We sell shielded cabling to firms that fit out offices and server rooms.
Their installers now use ready-made cords only, so they need a 48-port shielded Category 6 feed-through patch panel that takes a plug on both faces.

1. 48 RJ45 ports on the front, each joined pin for pin to a port at the rear. Ports to IEC 60603-7: opening 11.9 x 6.8 mm, eight contacts at 1.02 mm, latch caught 2.4 mm behind the face.
2. It fits one unit of a 19-inch rack: front 482.6 x 43.65 mm, fixing holes 465.1 x 31.75 mm apart, and everything behind the ears within 450 mm wide.
3. At most 170 mm deep overall, and 2 kg.
4. Category 6 performance to 250 MHz.
5. An unbroken metal path from every plug's jacket to earth. Site earth leads end in 6.3 x 0.8 mm push-on terminals and arrive at the rear.
6. 0.3 A on every contact, for powered devices. Test voltages: 1,000 V between contacts and 1,500 V to the shield.
7. 750 matings a port, and a 50 N push or pull on any one plug.
8. A finger must reach every latch with all ports plugged.
9. Support for the rear cords, 50 N in all, with no more than two cords to a tie. Ties are 3.6 mm wide.
10. Port numbers on both faces that can be changed on site.
11. One bad port must not scrap the panel. Repair is on the bench, with hand tools.
12. Indoor use. Plastics to UL 94 V-0.
13. 5,000 panels a year.
14. We make connectors and rack hardware. Between our own shop and regular suppliers we can mould, machine, extrude, weld, print, cast, press, laser-cut, plate, paint and assemble electronics, and we buy in fasteners, cable, springs and rubber parts.

**Design reasoning**

**What the rack leaves for 48 ports**

One row of 48 openings would take 48 × 11.9 = 571 mm, and the rack gives 450. The ports therefore stand in two rows of 24 on each face. The steady load is 50 N of cords hung behind the panel. The sharpest load is 50 N on one plug, either way. The harder limits are electrical: crosstalk, the earth path and the test voltages.

The upper row's latches point up and the lower row's down, so a finger comes at each from the open side. Turned to face each other, they would lie between two rows of plugs. The port floors are 13 mm apart, which leaves room for a 9.8 mm number strip in a 12 mm rim.

**Four modules of twelve**

One case across the whole width would be scrapped by one bad port, so the ports are split into modules. At a port pitch of 15.5 mm, the end walls, earth tabs and gaps add 14 mm to each module. Eight modules of six ports would need 8 × (46.5 + 14) = 484 mm, and six of eight ports 6 × (62 + 14) = 456 mm. Both are too wide. Four modules of twelve need 428 mm.

**Two boards, solder sides facing**

A circuit board joins each row of rear jacks to the front jacks behind it. One board for both rows looks simpler, but the upper and lower tails would then fill each row of holes at 1.02 mm. With 0.9 mm holes, 0.12 mm of board would be left between them. Each row gets its own 1.2 mm FR4 board instead, 2 mm from the other, with a 0.25 mm polycarbonate sheet between the solder sides.

Jacks that stand back to back have mirrored pin orders, so the pairs cross on two inner layers, between shield planes. Small plates in the copper cancel crosstalk. That artwork belongs in a separate drawing and isn't in the model yet.

**Springs that must not lift the jack**

Each contact is 0.4 mm phosphor bronze in spring temper, gold on nickel for 750 matings. Its tail is pressed into a moulded insert by a paddle 1.2 mm wide. That is wider than the pin pitch, so the tails alternate between two rows, which gives a short and a long contact.

Eight contacts share an insert, and six inserts snap into a jack housing. The inserts stand on the board. Their runners lie less than 0.1 mm above ledges of the housing, so the plug's pressure cannot lift the housing further than that. The housing's roof holds the spring tips down by 0.4 mm before a plug arrives. The estimate is 1.2 N a contact, and 0.7 to 2.05 N over the plug's tolerance.

Insert and housing are moulded in PBT-GF30 V0. At 480,000 inserts and 80,000 housings a year, moulds are the plain choice, and they ask for shapes that draw without slides.

**From the plug's jacket to the earth lead**

A shield of 0.2 mm brass stands behind each row of openings, with two fingers in every port. Its feet are soldered to the board's ground, and a leaf at each end presses on the metal case.

The case is two zinc die castings, nickel plated. A folded sheet box would need a latch ledge folded or added behind every opening. The castings have these ledges and the earth tabs in one piece, with ledges 2.4 mm deep and two 6.3 x 0.8 mm tabs on each rear shell. At 20,000 of each shell a year a die is justified. It asks for draft, and for a window through the face under each label lug so that no slide is needed.

**Holding a module in a 1.5 mm channel**

The frame is a steel channel with four windows, punched, folded and powder coated. A module goes in from behind until the front shell's shoulder meets the frame and four barbs on the rear shell's tongues snap into slots in the flanges. The tongues are about 1.1 mm thick at the root and 17.5 mm long up to the barb, and give way by 0.35 mm: 1.5 × 1.1 × 0.35 / 17.5² = 0.19% strain.

The barbs stand only about 0.3 mm into the slots, so an M2.5 screw locks each module. Its countersink is kept free of paint, so it also bonds the case to the frame.

Frame and cable bar have about 60,000 mm² of sheet: 60,000 × 1.5 × 7.85e-6 = 0.7 kg. Sheet of 2 mm would add 0.24 kg and use most of the slack in mass.

**Where the cords hang**

The rear ports are centred 10 mm above and below the panel's middle. A flat tray at the bottom would make the upper cords drop about 29 mm. The bar therefore rises by a 50° ramp to a shelf at the middle, and each row bends by about 10 mm.

Its edge is cut into 26 turned-down teeth, enough for 24 pairs of cords, with 4.8 mm gaps for the ties. Its floor starts 53 mm behind the port faces, which leaves room for plugs and hands and lets a module come out rearward.

Arms, shelf and teeth are one steel blank, turret punched, folded and powder coated. With 50 N at the far edge, each arm screw takes 50 × (153 − 7.3) / (2 × 40.35) = 90 N. The arm is weakest where it has swept down to its 8 mm lip: 25 N × 97 mm × 5.6 mm / 127 mm⁴ = 107 MPa. DC01 yields at 140 MPa or more.

**Bought screws and order of assembly**

The only bought pieces are countersunk screws. Eight M2x6 and four M2.5x8 form their own threads in the zinc, and four M2.5x5 hold the bar.

1. Stitch the contacts into the inserts, and snap the inserts into the housings.
2. Press on the shields.
3. Press two jacks onto each board and solder them.
4. Stack two boards with the sheet between, slide them into the front shell, close with the rear shell and drive two screws.
5. Slide in the number strips.
6. Snap four modules into the frame and lock them, then screw on the bar.

**Check against the brief**

- Ports: met, 48 on each face, with openings of 11.9 x 6.8 mm, contacts at 1.02 mm and the latch caught at 2.4 mm. Pin-for-pin wiring is to be tested on every panel.
- Rack fit: met. The front and holes are to size, and the widest part behind the ears is 448.6 mm, against 450 mm.
- Depth: met, 154.5 mm from label rim to teeth, where 170 mm is allowed.
- Mass: estimated at 1.7 kg, to be weighed.
- Category 6: to be tested. This is the weakest point. The estimated margin is thin, and the cancelling plates must be trimmed on a network analyser.
- Earth path: met in layout, continuity to be tested. The ears are painted and the frame has no earth stud, so the earth lead must go on a module's tab.
- Current and test voltages: to be tested.
- 750 matings: to be tested. With a plug at its limit the springs are estimated at 690 MPa against 700 MPa proof, and the inside of the fold may yield slightly. A softer spring would press too lightly on a small plug. This stays open: the contacts need a strip of higher proof stress, and the stress in the fold must be worked out before release.
- 50 N on a plug: to be tested. The latch shoulders see 50 / (2 × 1.12 × 1.2) = 19 MPa.
- Latch access: met on the panel alone, as every latch faces outward. With a like panel directly above or below, 44.45 − 2 × 16.3 = 12 mm is left between the latch slots, to be tried by hand. If a finger can't get in, the buyer must be asked whether a unit can stay free between panels.
- Cord support: 26 tie points for 24 pairs, met. The 50 N load is worked out above for arms and screws, and the whole path is to be load tested.
- Numbers: met, by strips that slide out from under their lugs.
- Repair: to be tried on a sample. Undo one screw, press in four barbs with hand tools and draw the module out.
- Plastics: V-0 grades are specified for housings, inserts, sheet and number strips. Plain polyester strips would miss this need, so they are cut from white polycarbonate film listed V-0 at their 0.5 mm. The sheet's listing must hold at 0.25 mm, and the FR4 boards must be ordered to V-0 too.
- Indoor use: met, as every metal piece is painted, plated or blackened.
- Volume: the processes suit 5,000 panels a year. Tooling is not costed.

design.py (build123d, millimetres) builds the pieces and their assembly, and ends with product, the parts list, where each made piece names the folder of its shop programs.

FILE: design.py
"""48-port shielded Category 6 feed-through patch panel, 1U, standing with its rear toward -y."""
from math import copysign, cos, radians, sin, tan

from build123d import *


# Frame. Ears to EIA-310, rack 19, 1U
PANEL_W, PANEL_H, EAR_R = 482.6, 43.65, 4.5
RACK_X, RACK_Z, RACK_SLOT = 465.1, 31.75, (10, 6.4)
STEEL, STEEL_R, COAT_PLAY = 1.5, 0.8, 0.15
FLANGE_W, FLANGE_D = 445, 21
NOTCH_X, NOTCH_Y = 212, 14.4  # the flanges are cut back for the arms
RELIEF_W, RELIEF_D = 2.5, 3.2
MODULES, MODULE_PITCH = 4, 107
WINDOW, WINDOW_PLAY = (99.2, 35.6), 0.25
SLOT, SLOT_Y, SLOT_PITCH = (14, 3.3), 6.85, 29.3
LOCK_X, LOCK_Y = 30.3, 14.2
ARM_SCREW_X, ARM_SCREW_Y = 218.5, 7.3
SCREW_D, SCREW_PITCH, SCREW_HEAD, SCREW_SINK, SCREW_HOLE, SCREW_PILOT = 2.5, 0.45, (4.7, 1.5), 5.5, 3.3, 2.2  # head to ISO 7046, sink to ISO 15065
LOCK_SCREW_L, ARM_SCREW_L, RECESS, RECESS_ANGLE = 8, 5, (2.8, 1.4, 0.6), 55

# Cable bar
ARM_X, ARM_Z = 224.3, PANEL_H / 2 - STEEL - COAT_PLAY
ARM_FRONT, ARM_TALL, ARM_END, ARM_LIP, ARM_SWEEP = 14.6, 30.5, 114.5, 8, 25
LUG_FRONT, LUG_W, COLLAR_H = 3, 6.4, 1.1  # the arms' ends inside the flanges, with tapped collars
BAR_W, BAR_FRONT, BAR_END, BAR_RISE = 430.6, 88, 153, 20.4
RAMP_Y, RAMP_ANGLE = 116, 50
TEETH, TOOTH_PITCH, TOOTH_GAP, TOOTH_ROOT, TOOTH_DROP, TOOTH_R = 26, 16.7, 4.8, 139.5, 12.5, 2

# Ports: RJ45 jack to IEC 60603-7. From here on y runs inward from a module's face, and z from its middle
PORTS, PORT_PITCH, PORT_W, PORT_H, FLOOR = 6, 15.5, 11.9, 6.8, 6.5
LATCH_W, LATCH_TOP, KEY_W, KEY_TOP = 6.3, 15.1, 4.06, 16.3
CATCH_Y, STOP_Y, NOSE_Y = 2.4, 8.5, 11
PINS, PIN_PITCH, LEAD_IN, LEAD_ANGLE = 8, 1.02, 0.25, 30

# Shells
MODULE_D, SEAM_Y, FACE_T = 34.5, 8, 1.2
LAP, LAP_PLAY = 1, 0.1  # the rear shell laps the seam
DRAFT_OUT, DRAFT_IN = 0.6, 1.2
ROOM, ROOM_R, ROOT_R = (97.3, 34.6), 0.6, 0.3  # inside, at the face
REAR, FRONT, SHELL_R = (106.2, 40.2), (102.6, 37.4), 0.8  # outside, at the open end
SHELL_PLAY, EDGE_R, LAND = 0.2, 0.4, 0.3
REAR_D, TONGUE_W, MID_TONGUE_W, TONGUE_HOLE = 29.2, 10.6, 14, 3
BARB_W, BARB_H, BARB_PLAY = 9, 0.5, 0.35
CHANNEL_X, CHANNEL_H, STRAP_Y = 50.3, 27, 26
SEAT_W, SEAT_Y = 10, 11  # a screw clamps each middle tongue on a taper seat of the front shell
SHELL_SCREW_D, SHELL_SCREW_PITCH, SHELL_SCREW_HEAD, SHELL_SCREW_L = 2, 0.4, (3.8, 1.2), 6
SHELL_SINK, SHELL_HOLE, SHELL_PILOT, PILOT_SINK = 4.4, 2.9, 1.8, 2.6
PAD_W, PAD_L, PAD_TOP = 1.5, 6, ARM_Z  # the lock screw draws two pads against the flange
RIB_W, RIB_Z, RIB_END = 5.4, 15.2, 18  # ribs take the lock screw and the shell screws
RAIL_W, RAIL_END = 1, 4  # carries the boards' edges
TAB_X, TAB_Z, TAB, TAB_L, TAB_LEAD = 48.7, 16.4, (6.3, 0.8), 7.9, 0.7  # quick-connect tab 6.3 x 0.8 to IEC 61210
TAB_DRAFT = 0.5  # the tab has its size where the terminal grips
TAB_RIB, TAB_GROOVE, TAB_RIB_L = (0.8, 1.3), (2.4, 0.15), 7  # the rib passes between the terminal's rolls
DETENT_D, DETENT_Y = 1.7, 4.5  # the terminal's dimple drops into a hole, so far from the tip
LABEL, LABEL_RIM, LABEL_RIM_H, LABEL_PLAY = (92.6, 9.8, 0.5), (95, 12), 1.5, 0.2
CLIP = (2.6, 1.2)

# Circuit board and insulating sheet
BOARD, BOARD_R, BOARD_Z = (97, 31.8, 1.2), 1, 1
BOARD_TOP = BOARD_Z + BOARD[2]
TAIL_HOLE, FOOT_HOLE, POST_HOLE = 0.9, 1.6, 3.25
FILM, TAIL_END = (94.8, 31.8, 0.25), 0.5

# Contacts. A plug presses each spring with 1.2 N, and with 0.7 to 2.05 N over its tolerance
CONTACT_T, CONTACT_R, CONTACT_W, FOLD_W, TAPER_L = 0.4, 0.8, 0.49, 0.66, 0.7
TAIL_ROWS, KNEE_Z, FOLD_Y = (4.7, 8.4), 3.05, 3.3
SPRING_L, SPRING_ANGLE, PRELOAD = 9.4, 19.5, 0.4  # drawn free; the housing holds the tip down by the preload
POINT_W, POINT_L, PADDLE_W, PADDLE_Z, SHOULDER_Z = 0.3, 0.3, 1.2, 2.7, 3  # the paddle bites into the insert, pressed by its shoulders
TAIL_EDGE = [(POINT_W / 2, TAIL_END), (CONTACT_W / 2, TAIL_END + POINT_L), (CONTACT_W / 2, BOARD_TOP),
             (PADDLE_W / 2, PADDLE_Z), (PADDLE_W / 2, SHOULDER_Z), (FOLD_W / 2, SHOULDER_Z), (FOLD_W / 2, KNEE_Z)]
SPRING_EDGE = [(FOLD_W / 2, 0), (CONTACT_W / 2, TAPER_L), (CONTACT_W / 2, SPRING_L)]
SPRING_TOP = KNEE_Z + 2 * CONTACT_R + CONTACT_T + (CONTACT_R + CONTACT_T) * cos(radians(SPRING_ANGLE)) + SPRING_L * sin(radians(SPRING_ANGLE))

# Jack housing and contact insert
JACK_FRONT, JACK_BACK, JACK_TOP, JACK_WALL, JACK_DRAFT, JACK_PLAY = 1.6, 12, 14.5, 0.9, 0.5, 0.15
KEYWAY_W, KEYWAY_TOP, PORT_PLAY = 6.5, 16.2, 0.05
POST_X, POST_Y, POST_PRESS = 2 * PORT_PITCH, 7, 0.1
POCKET_W, GUIDE_H, PRELOAD_Z = 13.4, 1.4, SPRING_TOP - PRELOAD
COMB_FRONT, COMB_D, COMB_FLOOR, COMB_SLOT, COMB_LEAD = 11.6, 1, 6.7, 0.6, 0.1  # a plug moves the tips to y 12.5 and z 7.1 at most
INSERT_W, INSERT_FRONT, INSERT_BACK, INSERT_TOP, INSERT_WALL = 10, 2, 13.5, 4.9, 0.8
HOOK_X, HOOK_T, HOOK_H, HOOK_Y, HOOK_BARB, SNAP_PLAY = 6.35, 0.8, 1.2, 3.9, 0.5, 0.1
WELL_END, TAIL_SLOT, SLOT_LEAD = 10, (1.05, 0.42), 0.15
RUNNER, RUNNER_Z, RUNNER_PLAY = 0.45, 3.1, 0.1  # the insert's runners bear on the housing, and hold the springs up to the plug

# Inner shield
SHIELD_Y, SHIELD_T, SHIELD_R, SHIELD_BAR, MULLION_W = 1.3, 0.2, 0.3, (2.7, 6.3), 2
FINGER_X, FINGER_Z, FINGER_W, FINGER_L, FINGER_ANGLE = 6.2, FLOOR + PORT_H / 2, 3, 2.5, 80.5  # the crown lies in the plug's shield zone to IEC 60603-7-1
FLARE_L, FLARE_ANGLE = 0.8, 25
ANCHOR_Z, ANCHOR_END, ANCHOR_BITE, ANCHOR_POCKET_H = 13.1, 5, 0.15, 1  # each inner mullion is anchored in the housing, so that it cannot twist
WING_X, WING_END, SLIT_Y, SLIT_W = 46.7, 7.5, 3.6, 0.7
LEAF_Y, LEAF_L, LEAF_ANGLE = 4, 4.2, 35
FOOT_Y, FOOT_W = 5.8, 1.4

SIDES, TURNS = (1, -1), (0, 180)


def row(count, pitch):
    return [(i - (count - 1) / 2) * pitch for i in range(count)]


MODULE_XS, PORT_XS, PIN_XS = row(MODULES, MODULE_PITCH), row(PORTS, PORT_PITCH), row(PINS, -PIN_PITCH)
GAP_XS, MULLION_XS = row(TEETH - 1, TOOTH_PITCH), row(PORTS + 1, PORT_PITCH)
TAILS = [(x, TAIL_ROWS[i % 2]) for i, x in enumerate(PIN_XS)]  # pins 1 to 8, from the right with the keyway up
CLIPS = [(x * PORT_PITCH, z * (LABEL[1] / 2 + LABEL_PLAY - CLIP[1] / 2)) for x in SIDES for z in SIDES]
BARB_Y = MODULE_D - SLOT_Y - SLOT[1] / 2 + BARB_PLAY
PAD_XS = [s * (TONGUE_W + PAD_W + 2 * LAND) / 2 - SLOT_PITCH for s in SIDES]
FRONT_D, SHOULDER_Y = MODULE_D - SEAM_Y, STEEL + WINDOW_PLAY
JACK_W = PORTS * PORT_PITCH


def prism(y0, y1, size, at=((0, 0),), taper=0, r=0, end_r=0, mode=Mode.ADD):
    """Rectangles at the places (x, z), extruded from y0 to y1 and narrowing by the taper."""
    start = Plane((0, y0, 0), (1, 0, 0), (0, y1 - y0, 0))
    with BuildPart() as block:
        with BuildSketch(start):
            RectangleRounded(*size, r) if r else Rectangle(*size)
        extrude(amount=abs(y1 - y0))
        if taper:
            draft(block.faces().filter_by(Axis.Y, reverse=True), start, taper)
        if end_r:
            fillet(block.faces().sort_by(Axis(start.origin, start.z_dir))[-1].edges(), end_r)
    add([Pos(x, 0, z) * block.part for x, z in at], mode=mode)


def bent(plane, corners, thickness, radius):
    """The section of a bent sheet, from the corners of its middle line."""
    with BuildSketch(plane) as section:
        with BuildLine():
            FilletPolyline(corners, radius=radius + thickness / 2)
        trace(line_width=thickness)
    return section.sketch


def step(start, length, angle):
    return start[0] + length * cos(radians(angle)), start[1] + length * sin(radians(angle))


def slope(depth, angle):
    return depth * tan(radians(angle))


def both_edges(edge):
    """The corners of a symmetric outline, from those of its right edge."""
    return [(s * x, y) for s in SIDES for x, y in edge[::s]]


SEAT_Z = FRONT[1] / 2 + LAP_PLAY + slope(FRONT_D - LOCK_Y, DRAFT_IN)
TONGUE_Z = REAR[1] / 2 - slope(REAR_D - MODULE_D + LOCK_Y, DRAFT_OUT)
SHELL_SCREWS = [Rot(0, turn, 0) * Pos(0, MODULE_D - LOCK_Y, TONGUE_Z) for turn in TURNS]


def make_frame():
    top, mid = PANEL_H / 2, STEEL / 2
    with BuildPart() as frame:
        channel = [(-FLANGE_D, top - mid), (-mid, top - mid), (-mid, mid - top), (-FLANGE_D, mid - top)]
        extrude(bent(Plane.YZ, channel, STEEL, STEEL_R), FLANGE_W / 2, both=True)
        with BuildSketch(Plane.XZ):  # ears
            RectangleRounded(PANEL_W, PANEL_H, EAR_R)
            Rectangle(FLANGE_W + 2 * RELIEF_W, PANEL_H, mode=Mode.SUBTRACT)
            Rectangle(FLANGE_W + 2 * RELIEF_W, PANEL_H - 2 * RELIEF_D)
            with GridLocations(RACK_X, RACK_Z, 2, 2):
                SlotOverall(*RACK_SLOT, mode=Mode.SUBTRACT)
        extrude(amount=STEEL)
        prism(0, -STEEL, WINDOW, [(x, 0) for x in MODULE_XS], mode=Mode.SUBTRACT)
        with BuildSketch():  # slots and corner notches
            with Locations([(x, -SLOT_Y) for x in MODULE_XS]), GridLocations(SLOT_PITCH, 0, 3, 1):
                Rectangle(*SLOT)
            with Locations([(s * FLANGE_W / 2, -FLANGE_D) for s in SIDES]):
                Rectangle(FLANGE_W - 2 * NOTCH_X, 2 * (FLANGE_D - NOTCH_Y))
        extrude(amount=top, both=True, mode=Mode.SUBTRACT)
        with Locations(LOCK_SCREWS + ARM_SCREWS):
            CounterSinkHole(SCREW_HOLE / 2, SCREW_SINK / 2, STEEL, 90)
    return frame.part


def bar_section():
    """Corners (y, z) of the middle line through floor, ramp, top and teeth."""
    low, mid = STEEL / 2 - ARM_Z, STEEL / 2
    high = low + BAR_RISE - STEEL
    crest = RAMP_Y + (high - low) / tan(radians(RAMP_ANGLE))
    return [(-BAR_FRONT, low), (-RAMP_Y, low), (-crest, high), (mid - BAR_END, high), (mid - BAR_END, high + mid - TOOTH_DROP)]


def make_cable_bar():
    x, z, lip = ARM_X - STEEL / 2, ARM_Z - STEEL / 2, ARM_LIP - ARM_Z
    with BuildPart() as bar:
        channel = [(BAR_W / 2, z), (x, z), (x, -z), (BAR_W / 2, -z)]
        extrude(bent(Plane.XZ.offset(ARM_FRONT), channel, STEEL, STEEL_R), ARM_END - ARM_FRONT, dir=(0, -1, 0))
        with BuildSketch(Plane.YZ) as side:  # the arm sweeps down to a low lip
            with Locations((-ARM_TALL, lip)):
                Rectangle(ARM_END, PANEL_H, align=(Align.MAX, Align.MIN))
            fillet(side.vertices().group_by(Axis.X)[-1].sort_by(Axis.Y)[0], ARM_SWEEP)
        extrude(amount=ARM_X, mode=Mode.SUBTRACT)
        prism(-ARM_FRONT, -LUG_FRONT, (LUG_W, STEEL), [(ARM_SCREW_X, s * z) for s in SIDES])
        with Locations([(ARM_SCREW_X, -ARM_SCREW_Y, s * (z - COLLAR_H / 2)) for s in SIDES]):
            Cylinder((SCREW_D + STEEL) / 2, STEEL + COLLAR_H)
        with Locations((ARM_SCREW_X, -ARM_SCREW_Y)):
            Hole(SCREW_D / 2)
        mirror(about=Plane.YZ)
        extrude(bent(Plane.YZ, bar_section(), STEEL, STEEL_R), BAR_W / 2, both=True)
        prism(-TOOTH_ROOT, -BAR_END, (TOOTH_GAP, PANEL_H), [(gap, 0) for gap in GAP_XS], mode=Mode.SUBTRACT)
        teeth = bar.edges().filter_by(Axis.Y).filter_by_position(Axis.Y, -BAR_END, STEEL - BAR_END)
        fillet(teeth.group_by(Axis.Z)[0], TOOTH_R)
    return bar.part


def clip_windows(mode):
    """The core reaches through the face to form the underside of each clip."""
    under = -LABEL[2] - SHELL_PLAY
    prism(FACE_T, under, [side + 2 * slope(FACE_T - under, DRAFT_IN) for side in CLIP], CLIPS, taper=DRAFT_IN, mode=mode)


def shell_face(depth):
    """What both shells have: the room for the jacks, twelve ports, and the rim that holds the number strip."""
    def ports(y0, y1, width, top, grow, taper):
        prism(y0, y1, (width + grow, top - FLOOR + grow), [(x, s * (top + FLOOR) / 2) for x in PORT_XS for s in SIDES], taper=taper, mode=Mode.SUBTRACT)

    grow = 2 * slope(depth - CATCH_Y, DRAFT_IN)
    for end, height in (CATCH_Y, ROOM[1]), (FACE_T, 2 * LATCH_TOP):  # the latch catches behind the ledge between these two
        prism(depth, end, (ROOM[0] + grow, height + grow), taper=DRAFT_IN, r=ROOM_R + grow / 2, end_r=ROOT_R, mode=Mode.SUBTRACT)
    prism(FACE_T, RAIL_END, (RAIL_W + LAND, 2 * BOARD_Z - SHELL_PLAY), [(s * (ROOM[0] - RAIL_W + LAND) / 2, 0) for s in SIDES], taper=DRAFT_IN)
    for width, top in (PORT_W, FLOOR + PORT_H), (LATCH_W, LATCH_TOP), (KEY_W, KEY_TOP):  # drafted inward from a chamfered mouth
        ports(CATCH_Y, 0, width, top, 2 * slope(CATCH_Y - LAND, DRAFT_IN), DRAFT_IN)
        ports(0, LAND, width, top, 2 * slope(LAND, LEAD_ANGLE), LEAD_ANGLE)
    prism(0, -LABEL_RIM_H, LABEL_RIM, taper=DRAFT_IN)
    prism(-LABEL_RIM_H, 0, [side + 2 * LABEL_PLAY for side in LABEL[:2]], taper=DRAFT_IN, mode=Mode.SUBTRACT)
    prism(-LABEL[2] - SHELL_PLAY, -LABEL_RIM_H, (CLIP[0], CLIP[1] + LAND), [(x, z + copysign(LAND / 2, z)) for x, z in CLIPS], taper=DRAFT_IN)
    clip_windows(Mode.SUBTRACT)


def rear_outside():
    """The rear shell's block, with a channel down each end as far as the strap."""
    prism(REAR_D, 0, REAR, taper=DRAFT_OUT, r=SHELL_R, end_r=EDGE_R)
    prism(0, STRAP_Y, (CHANNEL_H, CHANNEL_H), [(s * (CHANNEL_X + CHANNEL_H / 2), 0) for s in SIDES], taper=DRAFT_OUT, r=SHELL_R, mode=Mode.SUBTRACT)


def make_rear_shell(drilled=True):
    top, spread = REAR[1] / 2, 2 * slope(REAR_D - SEAM_Y, DRAFT_IN)
    with BuildPart() as shell:
        rear_outside()
        prism(REAR_D, SEAM_Y, [side + 2 * LAP_PLAY + spread for side in FRONT], taper=DRAFT_IN, mode=Mode.SUBTRACT)
        notches = (MID_TONGUE_W / 2, SLOT_PITCH - TONGUE_W / 2), (SLOT_PITCH + TONGUE_W / 2, FRONT[0] / 2 + LAP_PLAY)
        for a, b in notches:  # three tongues stay on each long side
            prism(REAR_D, SEAM_Y + LAP, (b - a + spread, PANEL_H), [(s * (a + b) / 2, 0) for s in SIDES], taper=DRAFT_IN, mode=Mode.SUBTRACT)
        with BuildSketch(Plane.YZ.offset(SLOT_PITCH), Plane.YZ.offset(-SLOT_PITCH)):  # barbs that snap into the frame's slots
            Polygon((BARB_Y, top - BARB_H), (REAR_D, top - BARB_H), (REAR_D, top), (BARB_Y + LAND, top + BARB_H), (BARB_Y, top + BARB_H), align=None)
            mirror(about=Plane.XZ)
        extrude(amount=BARB_W / 2, both=True)
        shell_face(SEAM_Y)
        for s in SIDES:  # ribbed ground tabs for a flat push-on terminal
            x, face = -s * TAB_X, TAB_Z + TAB[1] / 2
            prism(0, -TAB_L, [side + slope(TAB_L, TAB_DRAFT) for side in TAB], [(x, s * TAB_Z)], taper=TAB_DRAFT)
            prism(-TAB_L, 0, (TAB_GROOVE[0], 2 * TAB_GROOVE[1]), [(x, s * face)], taper=DRAFT_OUT, mode=Mode.SUBTRACT)
            prism(0, -TAB_RIB_L, TAB_RIB, [(x, s * (TAB_Z + TAB_RIB[1] / 2))], taper=DRAFT_OUT)
        chamfer(shell.edges().group_by(Axis.Y)[0].filter_by(lambda edge: abs(abs(edge.center().X) - TAB_X) > TAB[0] / 2 - LAND), TAB_LEAD)
        if drilled:  # both sides alike, so that the shell goes on either way up
            with Locations([Rot(0, turn, 0) * Pos(LOCK_X, MODULE_D - LOCK_Y, top) for turn in TURNS]):
                Hole(TONGUE_HOLE / 2, top)
            with Locations([Rot(0, turn, 0) * Pos(-TAB_X, DETENT_Y - TAB_L, top) for turn in TURNS]):
                Hole(DETENT_D / 2, top)
            with Locations(SHELL_SCREWS):
                CounterSinkHole(SHELL_HOLE / 2, SHELL_SINK / 2, top, 90)
    return shell.part


def make_front_shell(drilled=True):
    top, seat = FRONT[1] / 2, FRONT[1] / 2 + LAP_PLAY
    with BuildPart() as shell:
        prism(FRONT_D, SHOULDER_Y, FRONT, taper=DRAFT_OUT, r=SHELL_R)
        prism(SHOULDER_Y, 0, [side - 2 * WINDOW_PLAY for side in WINDOW], taper=DRAFT_OUT, r=ROOT_R)
        with BuildSketch(Plane.YZ):  # the seats slope as the tongues do
            Polygon((SEAT_Y - PAD_L / 2, 0), (FRONT_D, 0), (FRONT_D, top), (FLANGE_D, seat + slope(FRONT_D - FLANGE_D, DRAFT_IN)),
                    (SEAT_Y, seat + slope(FRONT_D - SEAT_Y, DRAFT_IN)), (SEAT_Y - PAD_L / 2, top - LAND), align=None)
            mirror(about=Plane.XZ)
        extrude(amount=SEAT_W / 2, both=True)
        with BuildSketch(*[Plane.YZ.offset(x) for x in PAD_XS]):
            front, back = LOCK_Y - PAD_L / 2, LOCK_Y + PAD_L / 2
            Polygon((front - PAD_L, 0), (FRONT_D, 0), (FRONT_D, top), (FLANGE_D, top + slope(FRONT_D - FLANGE_D, DRAFT_IN)),
                    (back, PAD_TOP), (front, PAD_TOP - slope(PAD_L, DRAFT_OUT)), (front - PAD_L, top - LAND), align=None)
        extrude(amount=PAD_W / 2, both=True)
        shell_face(FRONT_D)
        roof = top - EDGE_R
        prism(CATCH_Y, RIB_END, (RIB_W, roof - RIB_Z), [(x, s * (roof + RIB_Z) / 2) for x, s in [(-LOCK_X, 1), (0, 1), (0, -1)]], taper=DRAFT_IN)
        if drilled:
            with Locations((-LOCK_X, LOCK_Y, top)):
                Hole(SCREW_PILOT / 2, top)
            with Locations([Rot(0, turn, 0) * Pos(0, LOCK_Y, SEAT_Z) for turn in TURNS]):
                CounterSinkHole(SHELL_PILOT / 2, PILOT_SINK / 2, top, 90)
    return shell.part


def make_number_strip():
    with BuildPart() as strip:
        Box(*LABEL, align=(Align.CENTER, Align.CENTER, Align.MIN))
    return strip.part


def make_insulating_sheet():
    with BuildPart() as sheet:
        Box(*FILM)
    return sheet.part

def make_jack_housing():
    def ports(y0, y1, width, z0, z1, mode=Mode.SUBTRACT, xs=PORT_XS, taper=JACK_DRAFT):
        prism(y0, y1, (width, z1 - z0), [(x, (z0 + z1) / 2) for x in xs], taper=taper, mode=mode)

    floor, roof = FLOOR - PORT_PLAY / 2, FLOOR + PORT_H + PORT_PLAY / 2
    groove = (INSERT_TOP - HOOK_H - JACK_PLAY, INSERT_TOP + JACK_PLAY)
    with BuildPart() as housing:
        for end in JACK_FRONT, JACK_BACK:
            ports(POST_Y, end, JACK_W, BOARD_TOP, JACK_TOP, Mode.ADD, [0])
            ports(POST_Y, end, KEYWAY_W + 2 * JACK_WALL, roof, KEYWAY_TOP + JACK_WALL, Mode.ADD)
        prism(0, CATCH_Y + LAND, (JACK_W, ROOM[1]), [(0, ROOM[1] / 2 + JACK_TOP + LAND)], mode=Mode.SUBTRACT)  # clears the ledge
        ports(JACK_FRONT, STOP_Y, PORT_W + JACK_PLAY, floor, roof)  # the plug stops on the two upper corners
        ports(JACK_FRONT, NOSE_Y, PORT_W + JACK_PLAY, floor, roof - GUIDE_H)
        ports(JACK_FRONT, JACK_FRONT + 2 * LEAD_IN, PORT_W + JACK_PLAY + 2 * LEAD_IN, floor - LEAD_IN, roof + LEAD_IN, taper=LEAD_ANGLE)
        ports(JACK_FRONT, NOSE_Y, KEYWAY_W, FLOOR + GUIDE_H, KEYWAY_TOP)
        ports(JACK_FRONT, NOSE_Y, POCKET_W, floor + GUIDE_H, roof - GUIDE_H)  # room for the shield's fingers
        ports(JACK_FRONT, JACK_BACK, INSERT_W + 2 * JACK_PLAY, 0, PRELOAD_Z + slope(JACK_BACK - JACK_FRONT, JACK_DRAFT))  # this roof preloads the springs
        ports(JACK_FRONT, JACK_BACK, 2 * (HOOK_X + JACK_PLAY), *groove)  # rails for the insert
        ports(JACK_FRONT, JACK_BACK, INSERT_W + 2 * (RUNNER + JACK_PLAY), RUNNER_Z - RUNNER_PLAY, INSERT_TOP)  # ledges for its runners
        ports(JACK_FRONT, HOOK_Y + SNAP_PLAY, 2 * (HOOK_X + HOOK_BARB) + SNAP_PLAY, *groove)  # shoulders for its hooks
        for end, s in zip((JACK_BACK, JACK_FRONT), SIDES):  # the partitions are cored from both ends
            ports(end, POST_Y + s * JACK_WALL / 2, GUIDE_H, groove[1], FLOOR + 1, xs=MULLION_XS[1:-1])
        ports(JACK_FRONT, ANCHOR_END, MULLION_W - ANCHOR_BITE, ANCHOR_Z - ANCHOR_POCKET_H / 2, ANCHOR_Z + ANCHOR_POCKET_H / 2, xs=MULLION_XS[1:-1])  # pockets for the shield's anchors
        with BuildSketch(Plane.XY.offset(TAIL_END)):  # posts, whose corners crush in the board's holes
            with Locations([(s * POST_X, POST_Y) for s in SIDES]):
                RegularPolygon((POST_HOLE + POST_PRESS) / 2, 6)
        extrude(amount=BOARD_TOP - TAIL_END + LAND)
        chamfer(housing.edges().group_by(Axis.Z)[0], LAND)
    return housing.part


def make_contact_insert():
    with BuildPart() as insert:
        with BuildSketch(Plane.XY.offset(INSERT_TOP)):
            with Locations((0, (INSERT_FRONT + INSERT_BACK) / 2)):
                Rectangle(INSERT_W, INSERT_BACK - INSERT_FRONT)
        extrude(amount=BOARD_TOP - INSERT_TOP)
        with BuildSketch(Plane.XY.offset(INSERT_TOP)):  # two snap hooks, on ears that stop against the housing
            inner, barb, root = HOOK_X - HOOK_T, HOOK_X + HOOK_BARB, JACK_BACK + SNAP_PLAY
            Polygon((0, root), (inner, root), (inner, INSERT_FRONT), (HOOK_X, INSERT_FRONT), (barb, HOOK_Y - LAND), (barb, HOOK_Y),
                    (HOOK_X, HOOK_Y), (HOOK_X, root), (barb + LAND, root), (barb + LAND, INSERT_BACK), (0, INSERT_BACK), align=None)
            mirror(about=Plane.YZ)
        extrude(amount=-HOOK_H)
        with BuildSketch(Plane.YZ):  # a runner down each side, with a lead-in
            top = RUNNER_Z + RUNNER
            Polygon((INSERT_FRONT, top), (INSERT_FRONT, RUNNER_Z + SLOT_LEAD), (HOOK_Y, RUNNER_Z), (WELL_END, RUNNER_Z), (WELL_END, top), align=None)
        extrude(amount=INSERT_W / 2 + RUNNER, both=True)
        with BuildSketch(Plane.XY.offset(INSERT_TOP)):  # the comb parts the springs' tips over their whole stroke
            with Locations((0, (COMB_FRONT + INSERT_BACK) / 2)):
                Rectangle(INSERT_W, INSERT_BACK - COMB_FRONT)
        extrude(amount=PRELOAD_Z - SNAP_PLAY - INSERT_TOP, taper=JACK_DRAFT)
        with BuildSketch(Plane.XZ.offset(-COMB_FRONT)):
            with Locations([(x, 0) for x in PIN_XS]):
                Polygon(both_edges([(COMB_SLOT / 2, COMB_FLOOR), (COMB_SLOT / 2, PRELOAD_Z - LAND), (COMB_SLOT / 2 + COMB_LEAD, PRELOAD_Z)]), align=None)
        extrude(amount=-COMB_D, mode=Mode.SUBTRACT)
        prism(INSERT_FRONT, WELL_END, (INSERT_W - 2 * INSERT_WALL, INSERT_TOP - SHOULDER_Z), [(0, (INSERT_TOP + SHOULDER_Z) / 2)], mode=Mode.SUBTRACT)
        with BuildSketch(Plane.XY.offset(BOARD_TOP)):  # slots for the paddles, with a lead-in
            with Locations(TAILS):
                Rectangle(*TAIL_SLOT)
        extrude(amount=SHOULDER_Z - BOARD_TOP, mode=Mode.SUBTRACT)
        well = insert.faces().filter_by(Axis.Z).filter_by_position(Axis.Z, SHOULDER_Z - SLOT_LEAD, SHOULDER_Z + SLOT_LEAD)[0]
        chamfer(well.inner_wires().edges().filter_by(Axis.X), SLOT_LEAD)
    return insert.part


def make_contact(tail_y):
    r = CONTACT_R + CONTACT_T / 2
    with BuildPart() as contact:
        with BuildSketch(Plane.YZ):
            with BuildLine():
                knee = JernArc((tail_y, KNEE_Z), (0, 1), r, 90)
                leg = Line(knee @ 1, (FOLD_Y, KNEE_Z + r))
                root = JernArc(leg @ 1, (-1, 0), r, SPRING_ANGLE - 180) @ 1
            trace(line_width=CONTACT_T)
        extrude(amount=FOLD_W / 2, both=True)
        for place, edge in (Location((0, tail_y, 0), (90, 0, 0)), TAIL_EDGE), (Location((0, root.X, root.Y), (SPRING_ANGLE, 0, 0)), SPRING_EDGE):
            with BuildSketch(place):
                Polygon(both_edges(edge), align=None)
            extrude(amount=CONTACT_T / 2, both=True)
    return contact.part


def make_short_contact():
    return make_contact(TAIL_ROWS[0])


def make_long_contact():
    return make_contact(TAIL_ROWS[1])


def make_inner_shield():
    y, low, high = SHIELD_Y + SHIELD_T / 2, *SHIELD_BAR
    level, top = Plane.XY.offset(FINGER_Z), FINGER_Z + FINGER_W / 2
    with BuildPart() as shield:
        wings = [(-WING_X, WING_END), (-WING_X, y), (WING_X, y), (WING_X, WING_END)]
        extrude(bent(Plane.XY.offset(low), wings, SHIELD_T, SHIELD_R), high - low, dir=(0, 0, 1))
        prism(FOOT_Y - FOOT_W / 2, FOOT_Y + FOOT_W / 2, (SHIELD_T, low - TAIL_END), [(s * WING_X, (low + TAIL_END) / 2) for s in SIDES])
        with BuildSketch(Plane.XZ.offset(-SHIELD_Y)):  # mullions
            with Locations([(x, high) for x in MULLION_XS]):
                Rectangle(MULLION_W, top - high, align=(Align.CENTER, Align.MIN))
            Rectangle(JACK_W - MULLION_W / 2, ROOM[1], mode=Mode.INTERSECT)
        extrude(amount=-SHIELD_T)
        for x in MULLION_XS[1:-1]:  # anchors with a lead-in, whose two edges bite into the housing
            extrude(bent(Plane.YZ.offset(x), [(y, top), (y, ANCHOR_Z), (ANCHOR_END, ANCHOR_Z)], SHIELD_T, SHIELD_R), MULLION_W / 2, both=True)
        chamfer(shield.edges().filter_by(Axis.Z).group_by(Axis.Z)[-1], LAND)
        for s in SIDES:
            for x in PORT_XS:  # a finger presses on each side of a plug's jacket
                root = (x + s * FINGER_X, y)
                crown = step(root, FINGER_L, 90 + s * (90 - FINGER_ANGLE))
                tip = step(crown, FLARE_L, 90 + s * (90 - FINGER_ANGLE - FLARE_ANGLE))
                extrude(bent(level, [(x + s * (PORT_PITCH - MULLION_W) / 2, y), root, crown, tip], SHIELD_T, SHIELD_R), FINGER_W / 2, both=True)
            corner = [(s * (JACK_W - MULLION_W) / 2, y), (s * WING_X, y), (s * WING_X, SLIT_Y)]
            extrude(bent(Plane.XY.offset(high), corner, SHIELD_T, SHIELD_R), top - high, dir=(0, 0, 1))
            leaf = [corner[-1], (s * WING_X, LEAF_Y), step((s * WING_X, LEAF_Y), LEAF_L, 90 - s * LEAF_ANGLE)]  # drawn free; the shell's wall presses it in
            extrude(bent(Plane.XY.offset(top), leaf, SHIELD_T, SHIELD_R), top - high - SLIT_W, dir=(0, 0, -1))
    return shield.part


def on_board(points):
    """Places (x, y) under the rear jack and under the front one, about the board's middle."""
    return [(s * x, s * (y - MODULE_D / 2)) for s in SIDES for x, y in points]


def make_board():
    with BuildPart() as board:
        with BuildSketch():
            RectangleRounded(*BOARD[:2], BOARD_R)
            with Locations(on_board([(port + x, y) for port in PORT_XS for x, y in TAILS])):
                Circle(TAIL_HOLE / 2, mode=Mode.SUBTRACT)
            with Locations(on_board([(s * WING_X, FOOT_Y) for s in SIDES])):
                Circle(FOOT_HOLE / 2, mode=Mode.SUBTRACT)
            with Locations(on_board([(s * POST_X, POST_Y) for s in SIDES])):
                Circle(POST_HOLE / 2, mode=Mode.SUBTRACT)
        extrude(amount=BOARD[2])
    return board.part


def make_screw(d, head, length):
    """Countersunk screw with a cross recess, head to ISO 7046."""
    rim, height = head[0] / 2, head[1]
    width, depth, wing = [size * d / SCREW_D for size in RECESS]
    with BuildPart() as screw:
        with BuildSketch(Plane.XZ):
            Polygon((0, 0), (0, -length), (d / 2 - LAND, -length), (d / 2, LAND - length), (d / 2, -height), (rim, rim - d / 2 - height), (rim, 0), align=None)
        revolve(axis=Axis.Z)
        with BuildSketch(Plane.XZ, Plane.YZ):
            Trapezoid(width, depth, RECESS_ANGLE, rotation=180, align=(Align.CENTER, Align.MIN))
        extrude(amount=wing / 2, both=True, mode=Mode.SUBTRACT)
    return screw.part


LOCK_SCREWS = [Pos(x + LOCK_X, -LOCK_Y, PANEL_H / 2) for x in MODULE_XS]
ARM_SCREWS = [Rot(0, turn, 0) * Pos(s * ARM_SCREW_X, -ARM_SCREW_Y, PANEL_H / 2) for turn in TURNS for s in SIDES]

if __name__ == "__main__":
    frame, cable_bar, rear_shell, front_shell = make_frame(), make_cable_bar(), make_rear_shell(), make_front_shell()
    housing, insert, shield, board = make_jack_housing(), make_contact_insert(), make_inner_shield(), make_board()
    short_contact, long_contact = make_short_contact(), make_long_contact()
    strip, film = make_number_strip(), make_insulating_sheet()
    lock_screw, arm_screw = make_screw(SCREW_D, SCREW_HEAD, LOCK_SCREW_L), make_screw(SCREW_D, SCREW_HEAD, ARM_SCREW_L)
    shell_screw = make_screw(SHELL_SCREW_D, SHELL_SCREW_HEAD, SHELL_SCREW_L)

    middle = Pos(0, 0, PANEL_H / 2)
    rear, front = Pos(0, -MODULE_D / 2, 0), Rot(0, 0, 180) * Pos(0, -MODULE_D / 2, 0)
    modules = [middle * Pos(x, -MODULE_D / 2, 0) for x in MODULE_XS]
    decks = [module * Rot(0, turn, 0) for module in modules for turn in TURNS]
    jacks = [deck * face for deck in decks for face in (rear, front)]
    ports = [jack * Pos(x, 0, 0) for jack in jacks for x in PORT_XS]

    assembly = Compound(children=[
        middle * frame,  # Frame-1
        middle * cable_bar,  # Cable bar-1
        *[module * rear * rear_shell for module in modules],  # Rear shell
        *[module * front * front_shell for module in modules],  # Front shell
        *[module * face * Rot(90, 0, 0) * strip for module in modules for face in (rear, front)],  # Number strip
        *[module * film for module in modules],  # Insulating sheet
        *[deck * Pos(0, 0, BOARD_Z) * board for deck in decks],  # Board
        *[jack * housing for jack in jacks],  # Jack housing
        *[jack * shield for jack in jacks],  # Inner shield
        *[port * insert for port in ports],  # Contact insert
        *[port * Pos(x, 0, 0) * short_contact for port in ports for x in PIN_XS[0::2]],  # Short contact
        *[port * Pos(x, 0, 0) * long_contact for port in ports for x in PIN_XS[1::2]],  # Long contact
        *[module * rear * place * shell_screw for module in modules for place in SHELL_SCREWS],  # Shell screw
        *[middle * place * lock_screw for place in LOCK_SCREWS],  # Lock screw
        *[middle * place * arm_screw for place in ARM_SCREWS],  # Arm screw
    ])

    def copies(piece, k, count=1):
        """The names of the k-th set of so many copies."""
        return [f"{piece}-{k * count + i + 1}" for i in range(count)]

    def put(names, way=None, travel=30):
        return {"put": names, "from": way, "travel": travel} if way else {"put": names}

    joins, order = [], []
    for m in range(MODULES):
        (rear_name,), (front_name,) = copies("Rear shell", m), copies("Front shell", m)
        for d, up in zip((2 * m, 2 * m + 1), SIDES):
            (board_name,) = copies("Board", d)
            for j, inward in zip((2 * d, 2 * d + 1), SIDES):
                (housing_name,), (shield_name,) = copies("Jack housing", j), copies("Inner shield", j)
                port_numbers = range(j * PORTS, (j + 1) * PORTS)
                for p in port_numbers:
                    (insert_name,) = copies("Contact insert", p)
                    rows = [copies(kind, p, PINS // 2) for kind in ("Short contact", "Long contact")]  # each row is stitched from its carrier
                    joins += [[c, *other] for c in sum(rows, []) for other in [(insert_name, "press"), (board_name, "solder")]]
                    joins.append([insert_name, housing_name, "snap"])
                    order.append({"group": f"insert {p + 1}", "steps": [put([insert_name]), *[put(names, [0, 0, up], 10) for names in rows]]})
                joins += [[housing_name, board_name, "press"], [shield_name, board_name, "solder"]]
                order.append({"group": f"jack {j + 1}", "steps": [
                    put([housing_name]), put([f"@insert {p + 1}" for p in port_numbers], [0, inward, 0], 15), put([shield_name], [0, -inward, 0], 15)]})
            order.append({"group": f"deck {d + 1}", "steps": [put([board_name]), put([f"@jack {2 * d + k}" for k in (1, 2)], [0, 0, up], 10)]})
        joins.append([rear_name, "Frame-1", "snap"])  # the barbed tongues give way
        order.append({"group": f"stack {m + 1}", "steps": [
            put([f"@deck {2 * m + 2}"]), put(copies("Insulating sheet", m), [0, 0, 1], 10), put([f"@deck {2 * m + 1}"], [0, 0, 1], 10)]})
        order.append({"group": f"module {m + 1}", "steps": [
            put([front_name]), put([f"@stack {m + 1}"], [0, -1, 0], 40), put([rear_name], [0, -1, 0], 40),
            *[put([name], [0, 0, up], 10) for name, up in zip(copies("Shell screw", m, 2), SIDES)],
            put(copies("Number strip", m, 2), [1, 0, 0], 100)]})
    order += [put(["Frame-1"]), *[put([f"@module {m + 1}"], [0, -1, 0], 40) for m in range(MODULES)],
              put(copies("Lock screw", 0, MODULES), [0, 0, 1], 15), put(["Cable bar-1"], [0, -1, 0], 45),
              put(copies("Arm screw", 0, 2), [0, 0, 1], 15), put(copies("Arm screw", 1, 2), [0, 0, -1], 15)]

    def thread(d, pitch, head, length):
        return [{"male": True, "d": d, "pitch": pitch, "from": [0, 0, -head[1]], "to": [0, 0, -length]}]

    product = {
        "name": "48-port shielded Category 6 feed-through patch panel, 1U",
        "yearly": 5000,
        "pieces": {
            "Frame": {"folder": "frame", "material": "steel DC01", "finish": "black paint"},
            "Cable bar": {"folder": "cable_bar", "material": "steel DC01", "finish": "black paint"},
            "Rear shell": {"folder": "rear_shell", "material": "zinc", "finish": "nickel"},
            "Front shell": {"folder": "front_shell", "material": "zinc", "finish": "nickel"},
            "Number strip": {"folder": "number_strip", "material": "PC V0", "finish": "white plastic", "flexible": True},
            "Insulating sheet": {"folder": "insulating_sheet", "material": "PC V0", "finish": "clear"},
            "Board": {"folder": "board", "material": "FR4", "finish": "green plastic"},
            "Jack housing": {"folder": "jack_housing", "material": "PBT-GF30 V0", "finish": "black plastic"},
            "Inner shield": {"folder": "inner_shield", "material": "brass C260", "finish": "tin", "flexible": True},
            "Contact insert": {"folder": "contact_insert", "material": "PBT-GF30 V0", "finish": "black plastic"},
            "Short contact": {"folder": "short_contact", "material": "phosphor bronze", "finish": "gold", "flexible": True},
            "Long contact": {"folder": "long_contact", "material": "phosphor bronze", "finish": "gold", "flexible": True},
            "Shell screw": {"bought": "DIN 7500 M thread-forming countersunk screw M2x6", "material": "steel", "finish": "zinc steel",
                            "threads": thread(SHELL_SCREW_D, -SHELL_SCREW_PITCH, SHELL_SCREW_HEAD, SHELL_SCREW_L)},
            "Lock screw": {"bought": "DIN 7500 M thread-forming countersunk screw M2.5x8", "material": "steel", "finish": "blackened steel",
                           "threads": thread(SCREW_D, -SCREW_PITCH, SCREW_HEAD, LOCK_SCREW_L)},
            "Arm screw": {"bought": "ISO 7046 countersunk screw M2.5x5", "material": "steel", "finish": "zinc steel",
                          "threads": thread(SCREW_D, SCREW_PITCH, SCREW_HEAD, ARM_SCREW_L)},
        },
        "bodies": {"panel": ["Frame-1"]},
        "joins": joins,
        "order": order,
        "stands": False,
        "mounted": ["Frame-1"],
        "carries": [{"on": ["Cable bar-1"], "newtons": 50}],
        "spec": {
            "size": [PANEL_W, BAR_END + LABEL_RIM_H, PANEL_H], "grams": 1700,
            "mates": [["Frame-1", "rack 19 1U"], ["Front shell-1", "RJ45 jack"], ["Rear shell-1", "RJ45 jack"]],
            "swap": {"pull": [0, 1, 0], "grip": "Frame-1", "tools": True},
            "amps": {"Short contact-1": 0.3, "Long contact-1": 0.3},  # 60 W of power over Ethernet on four pairs
        },
    }
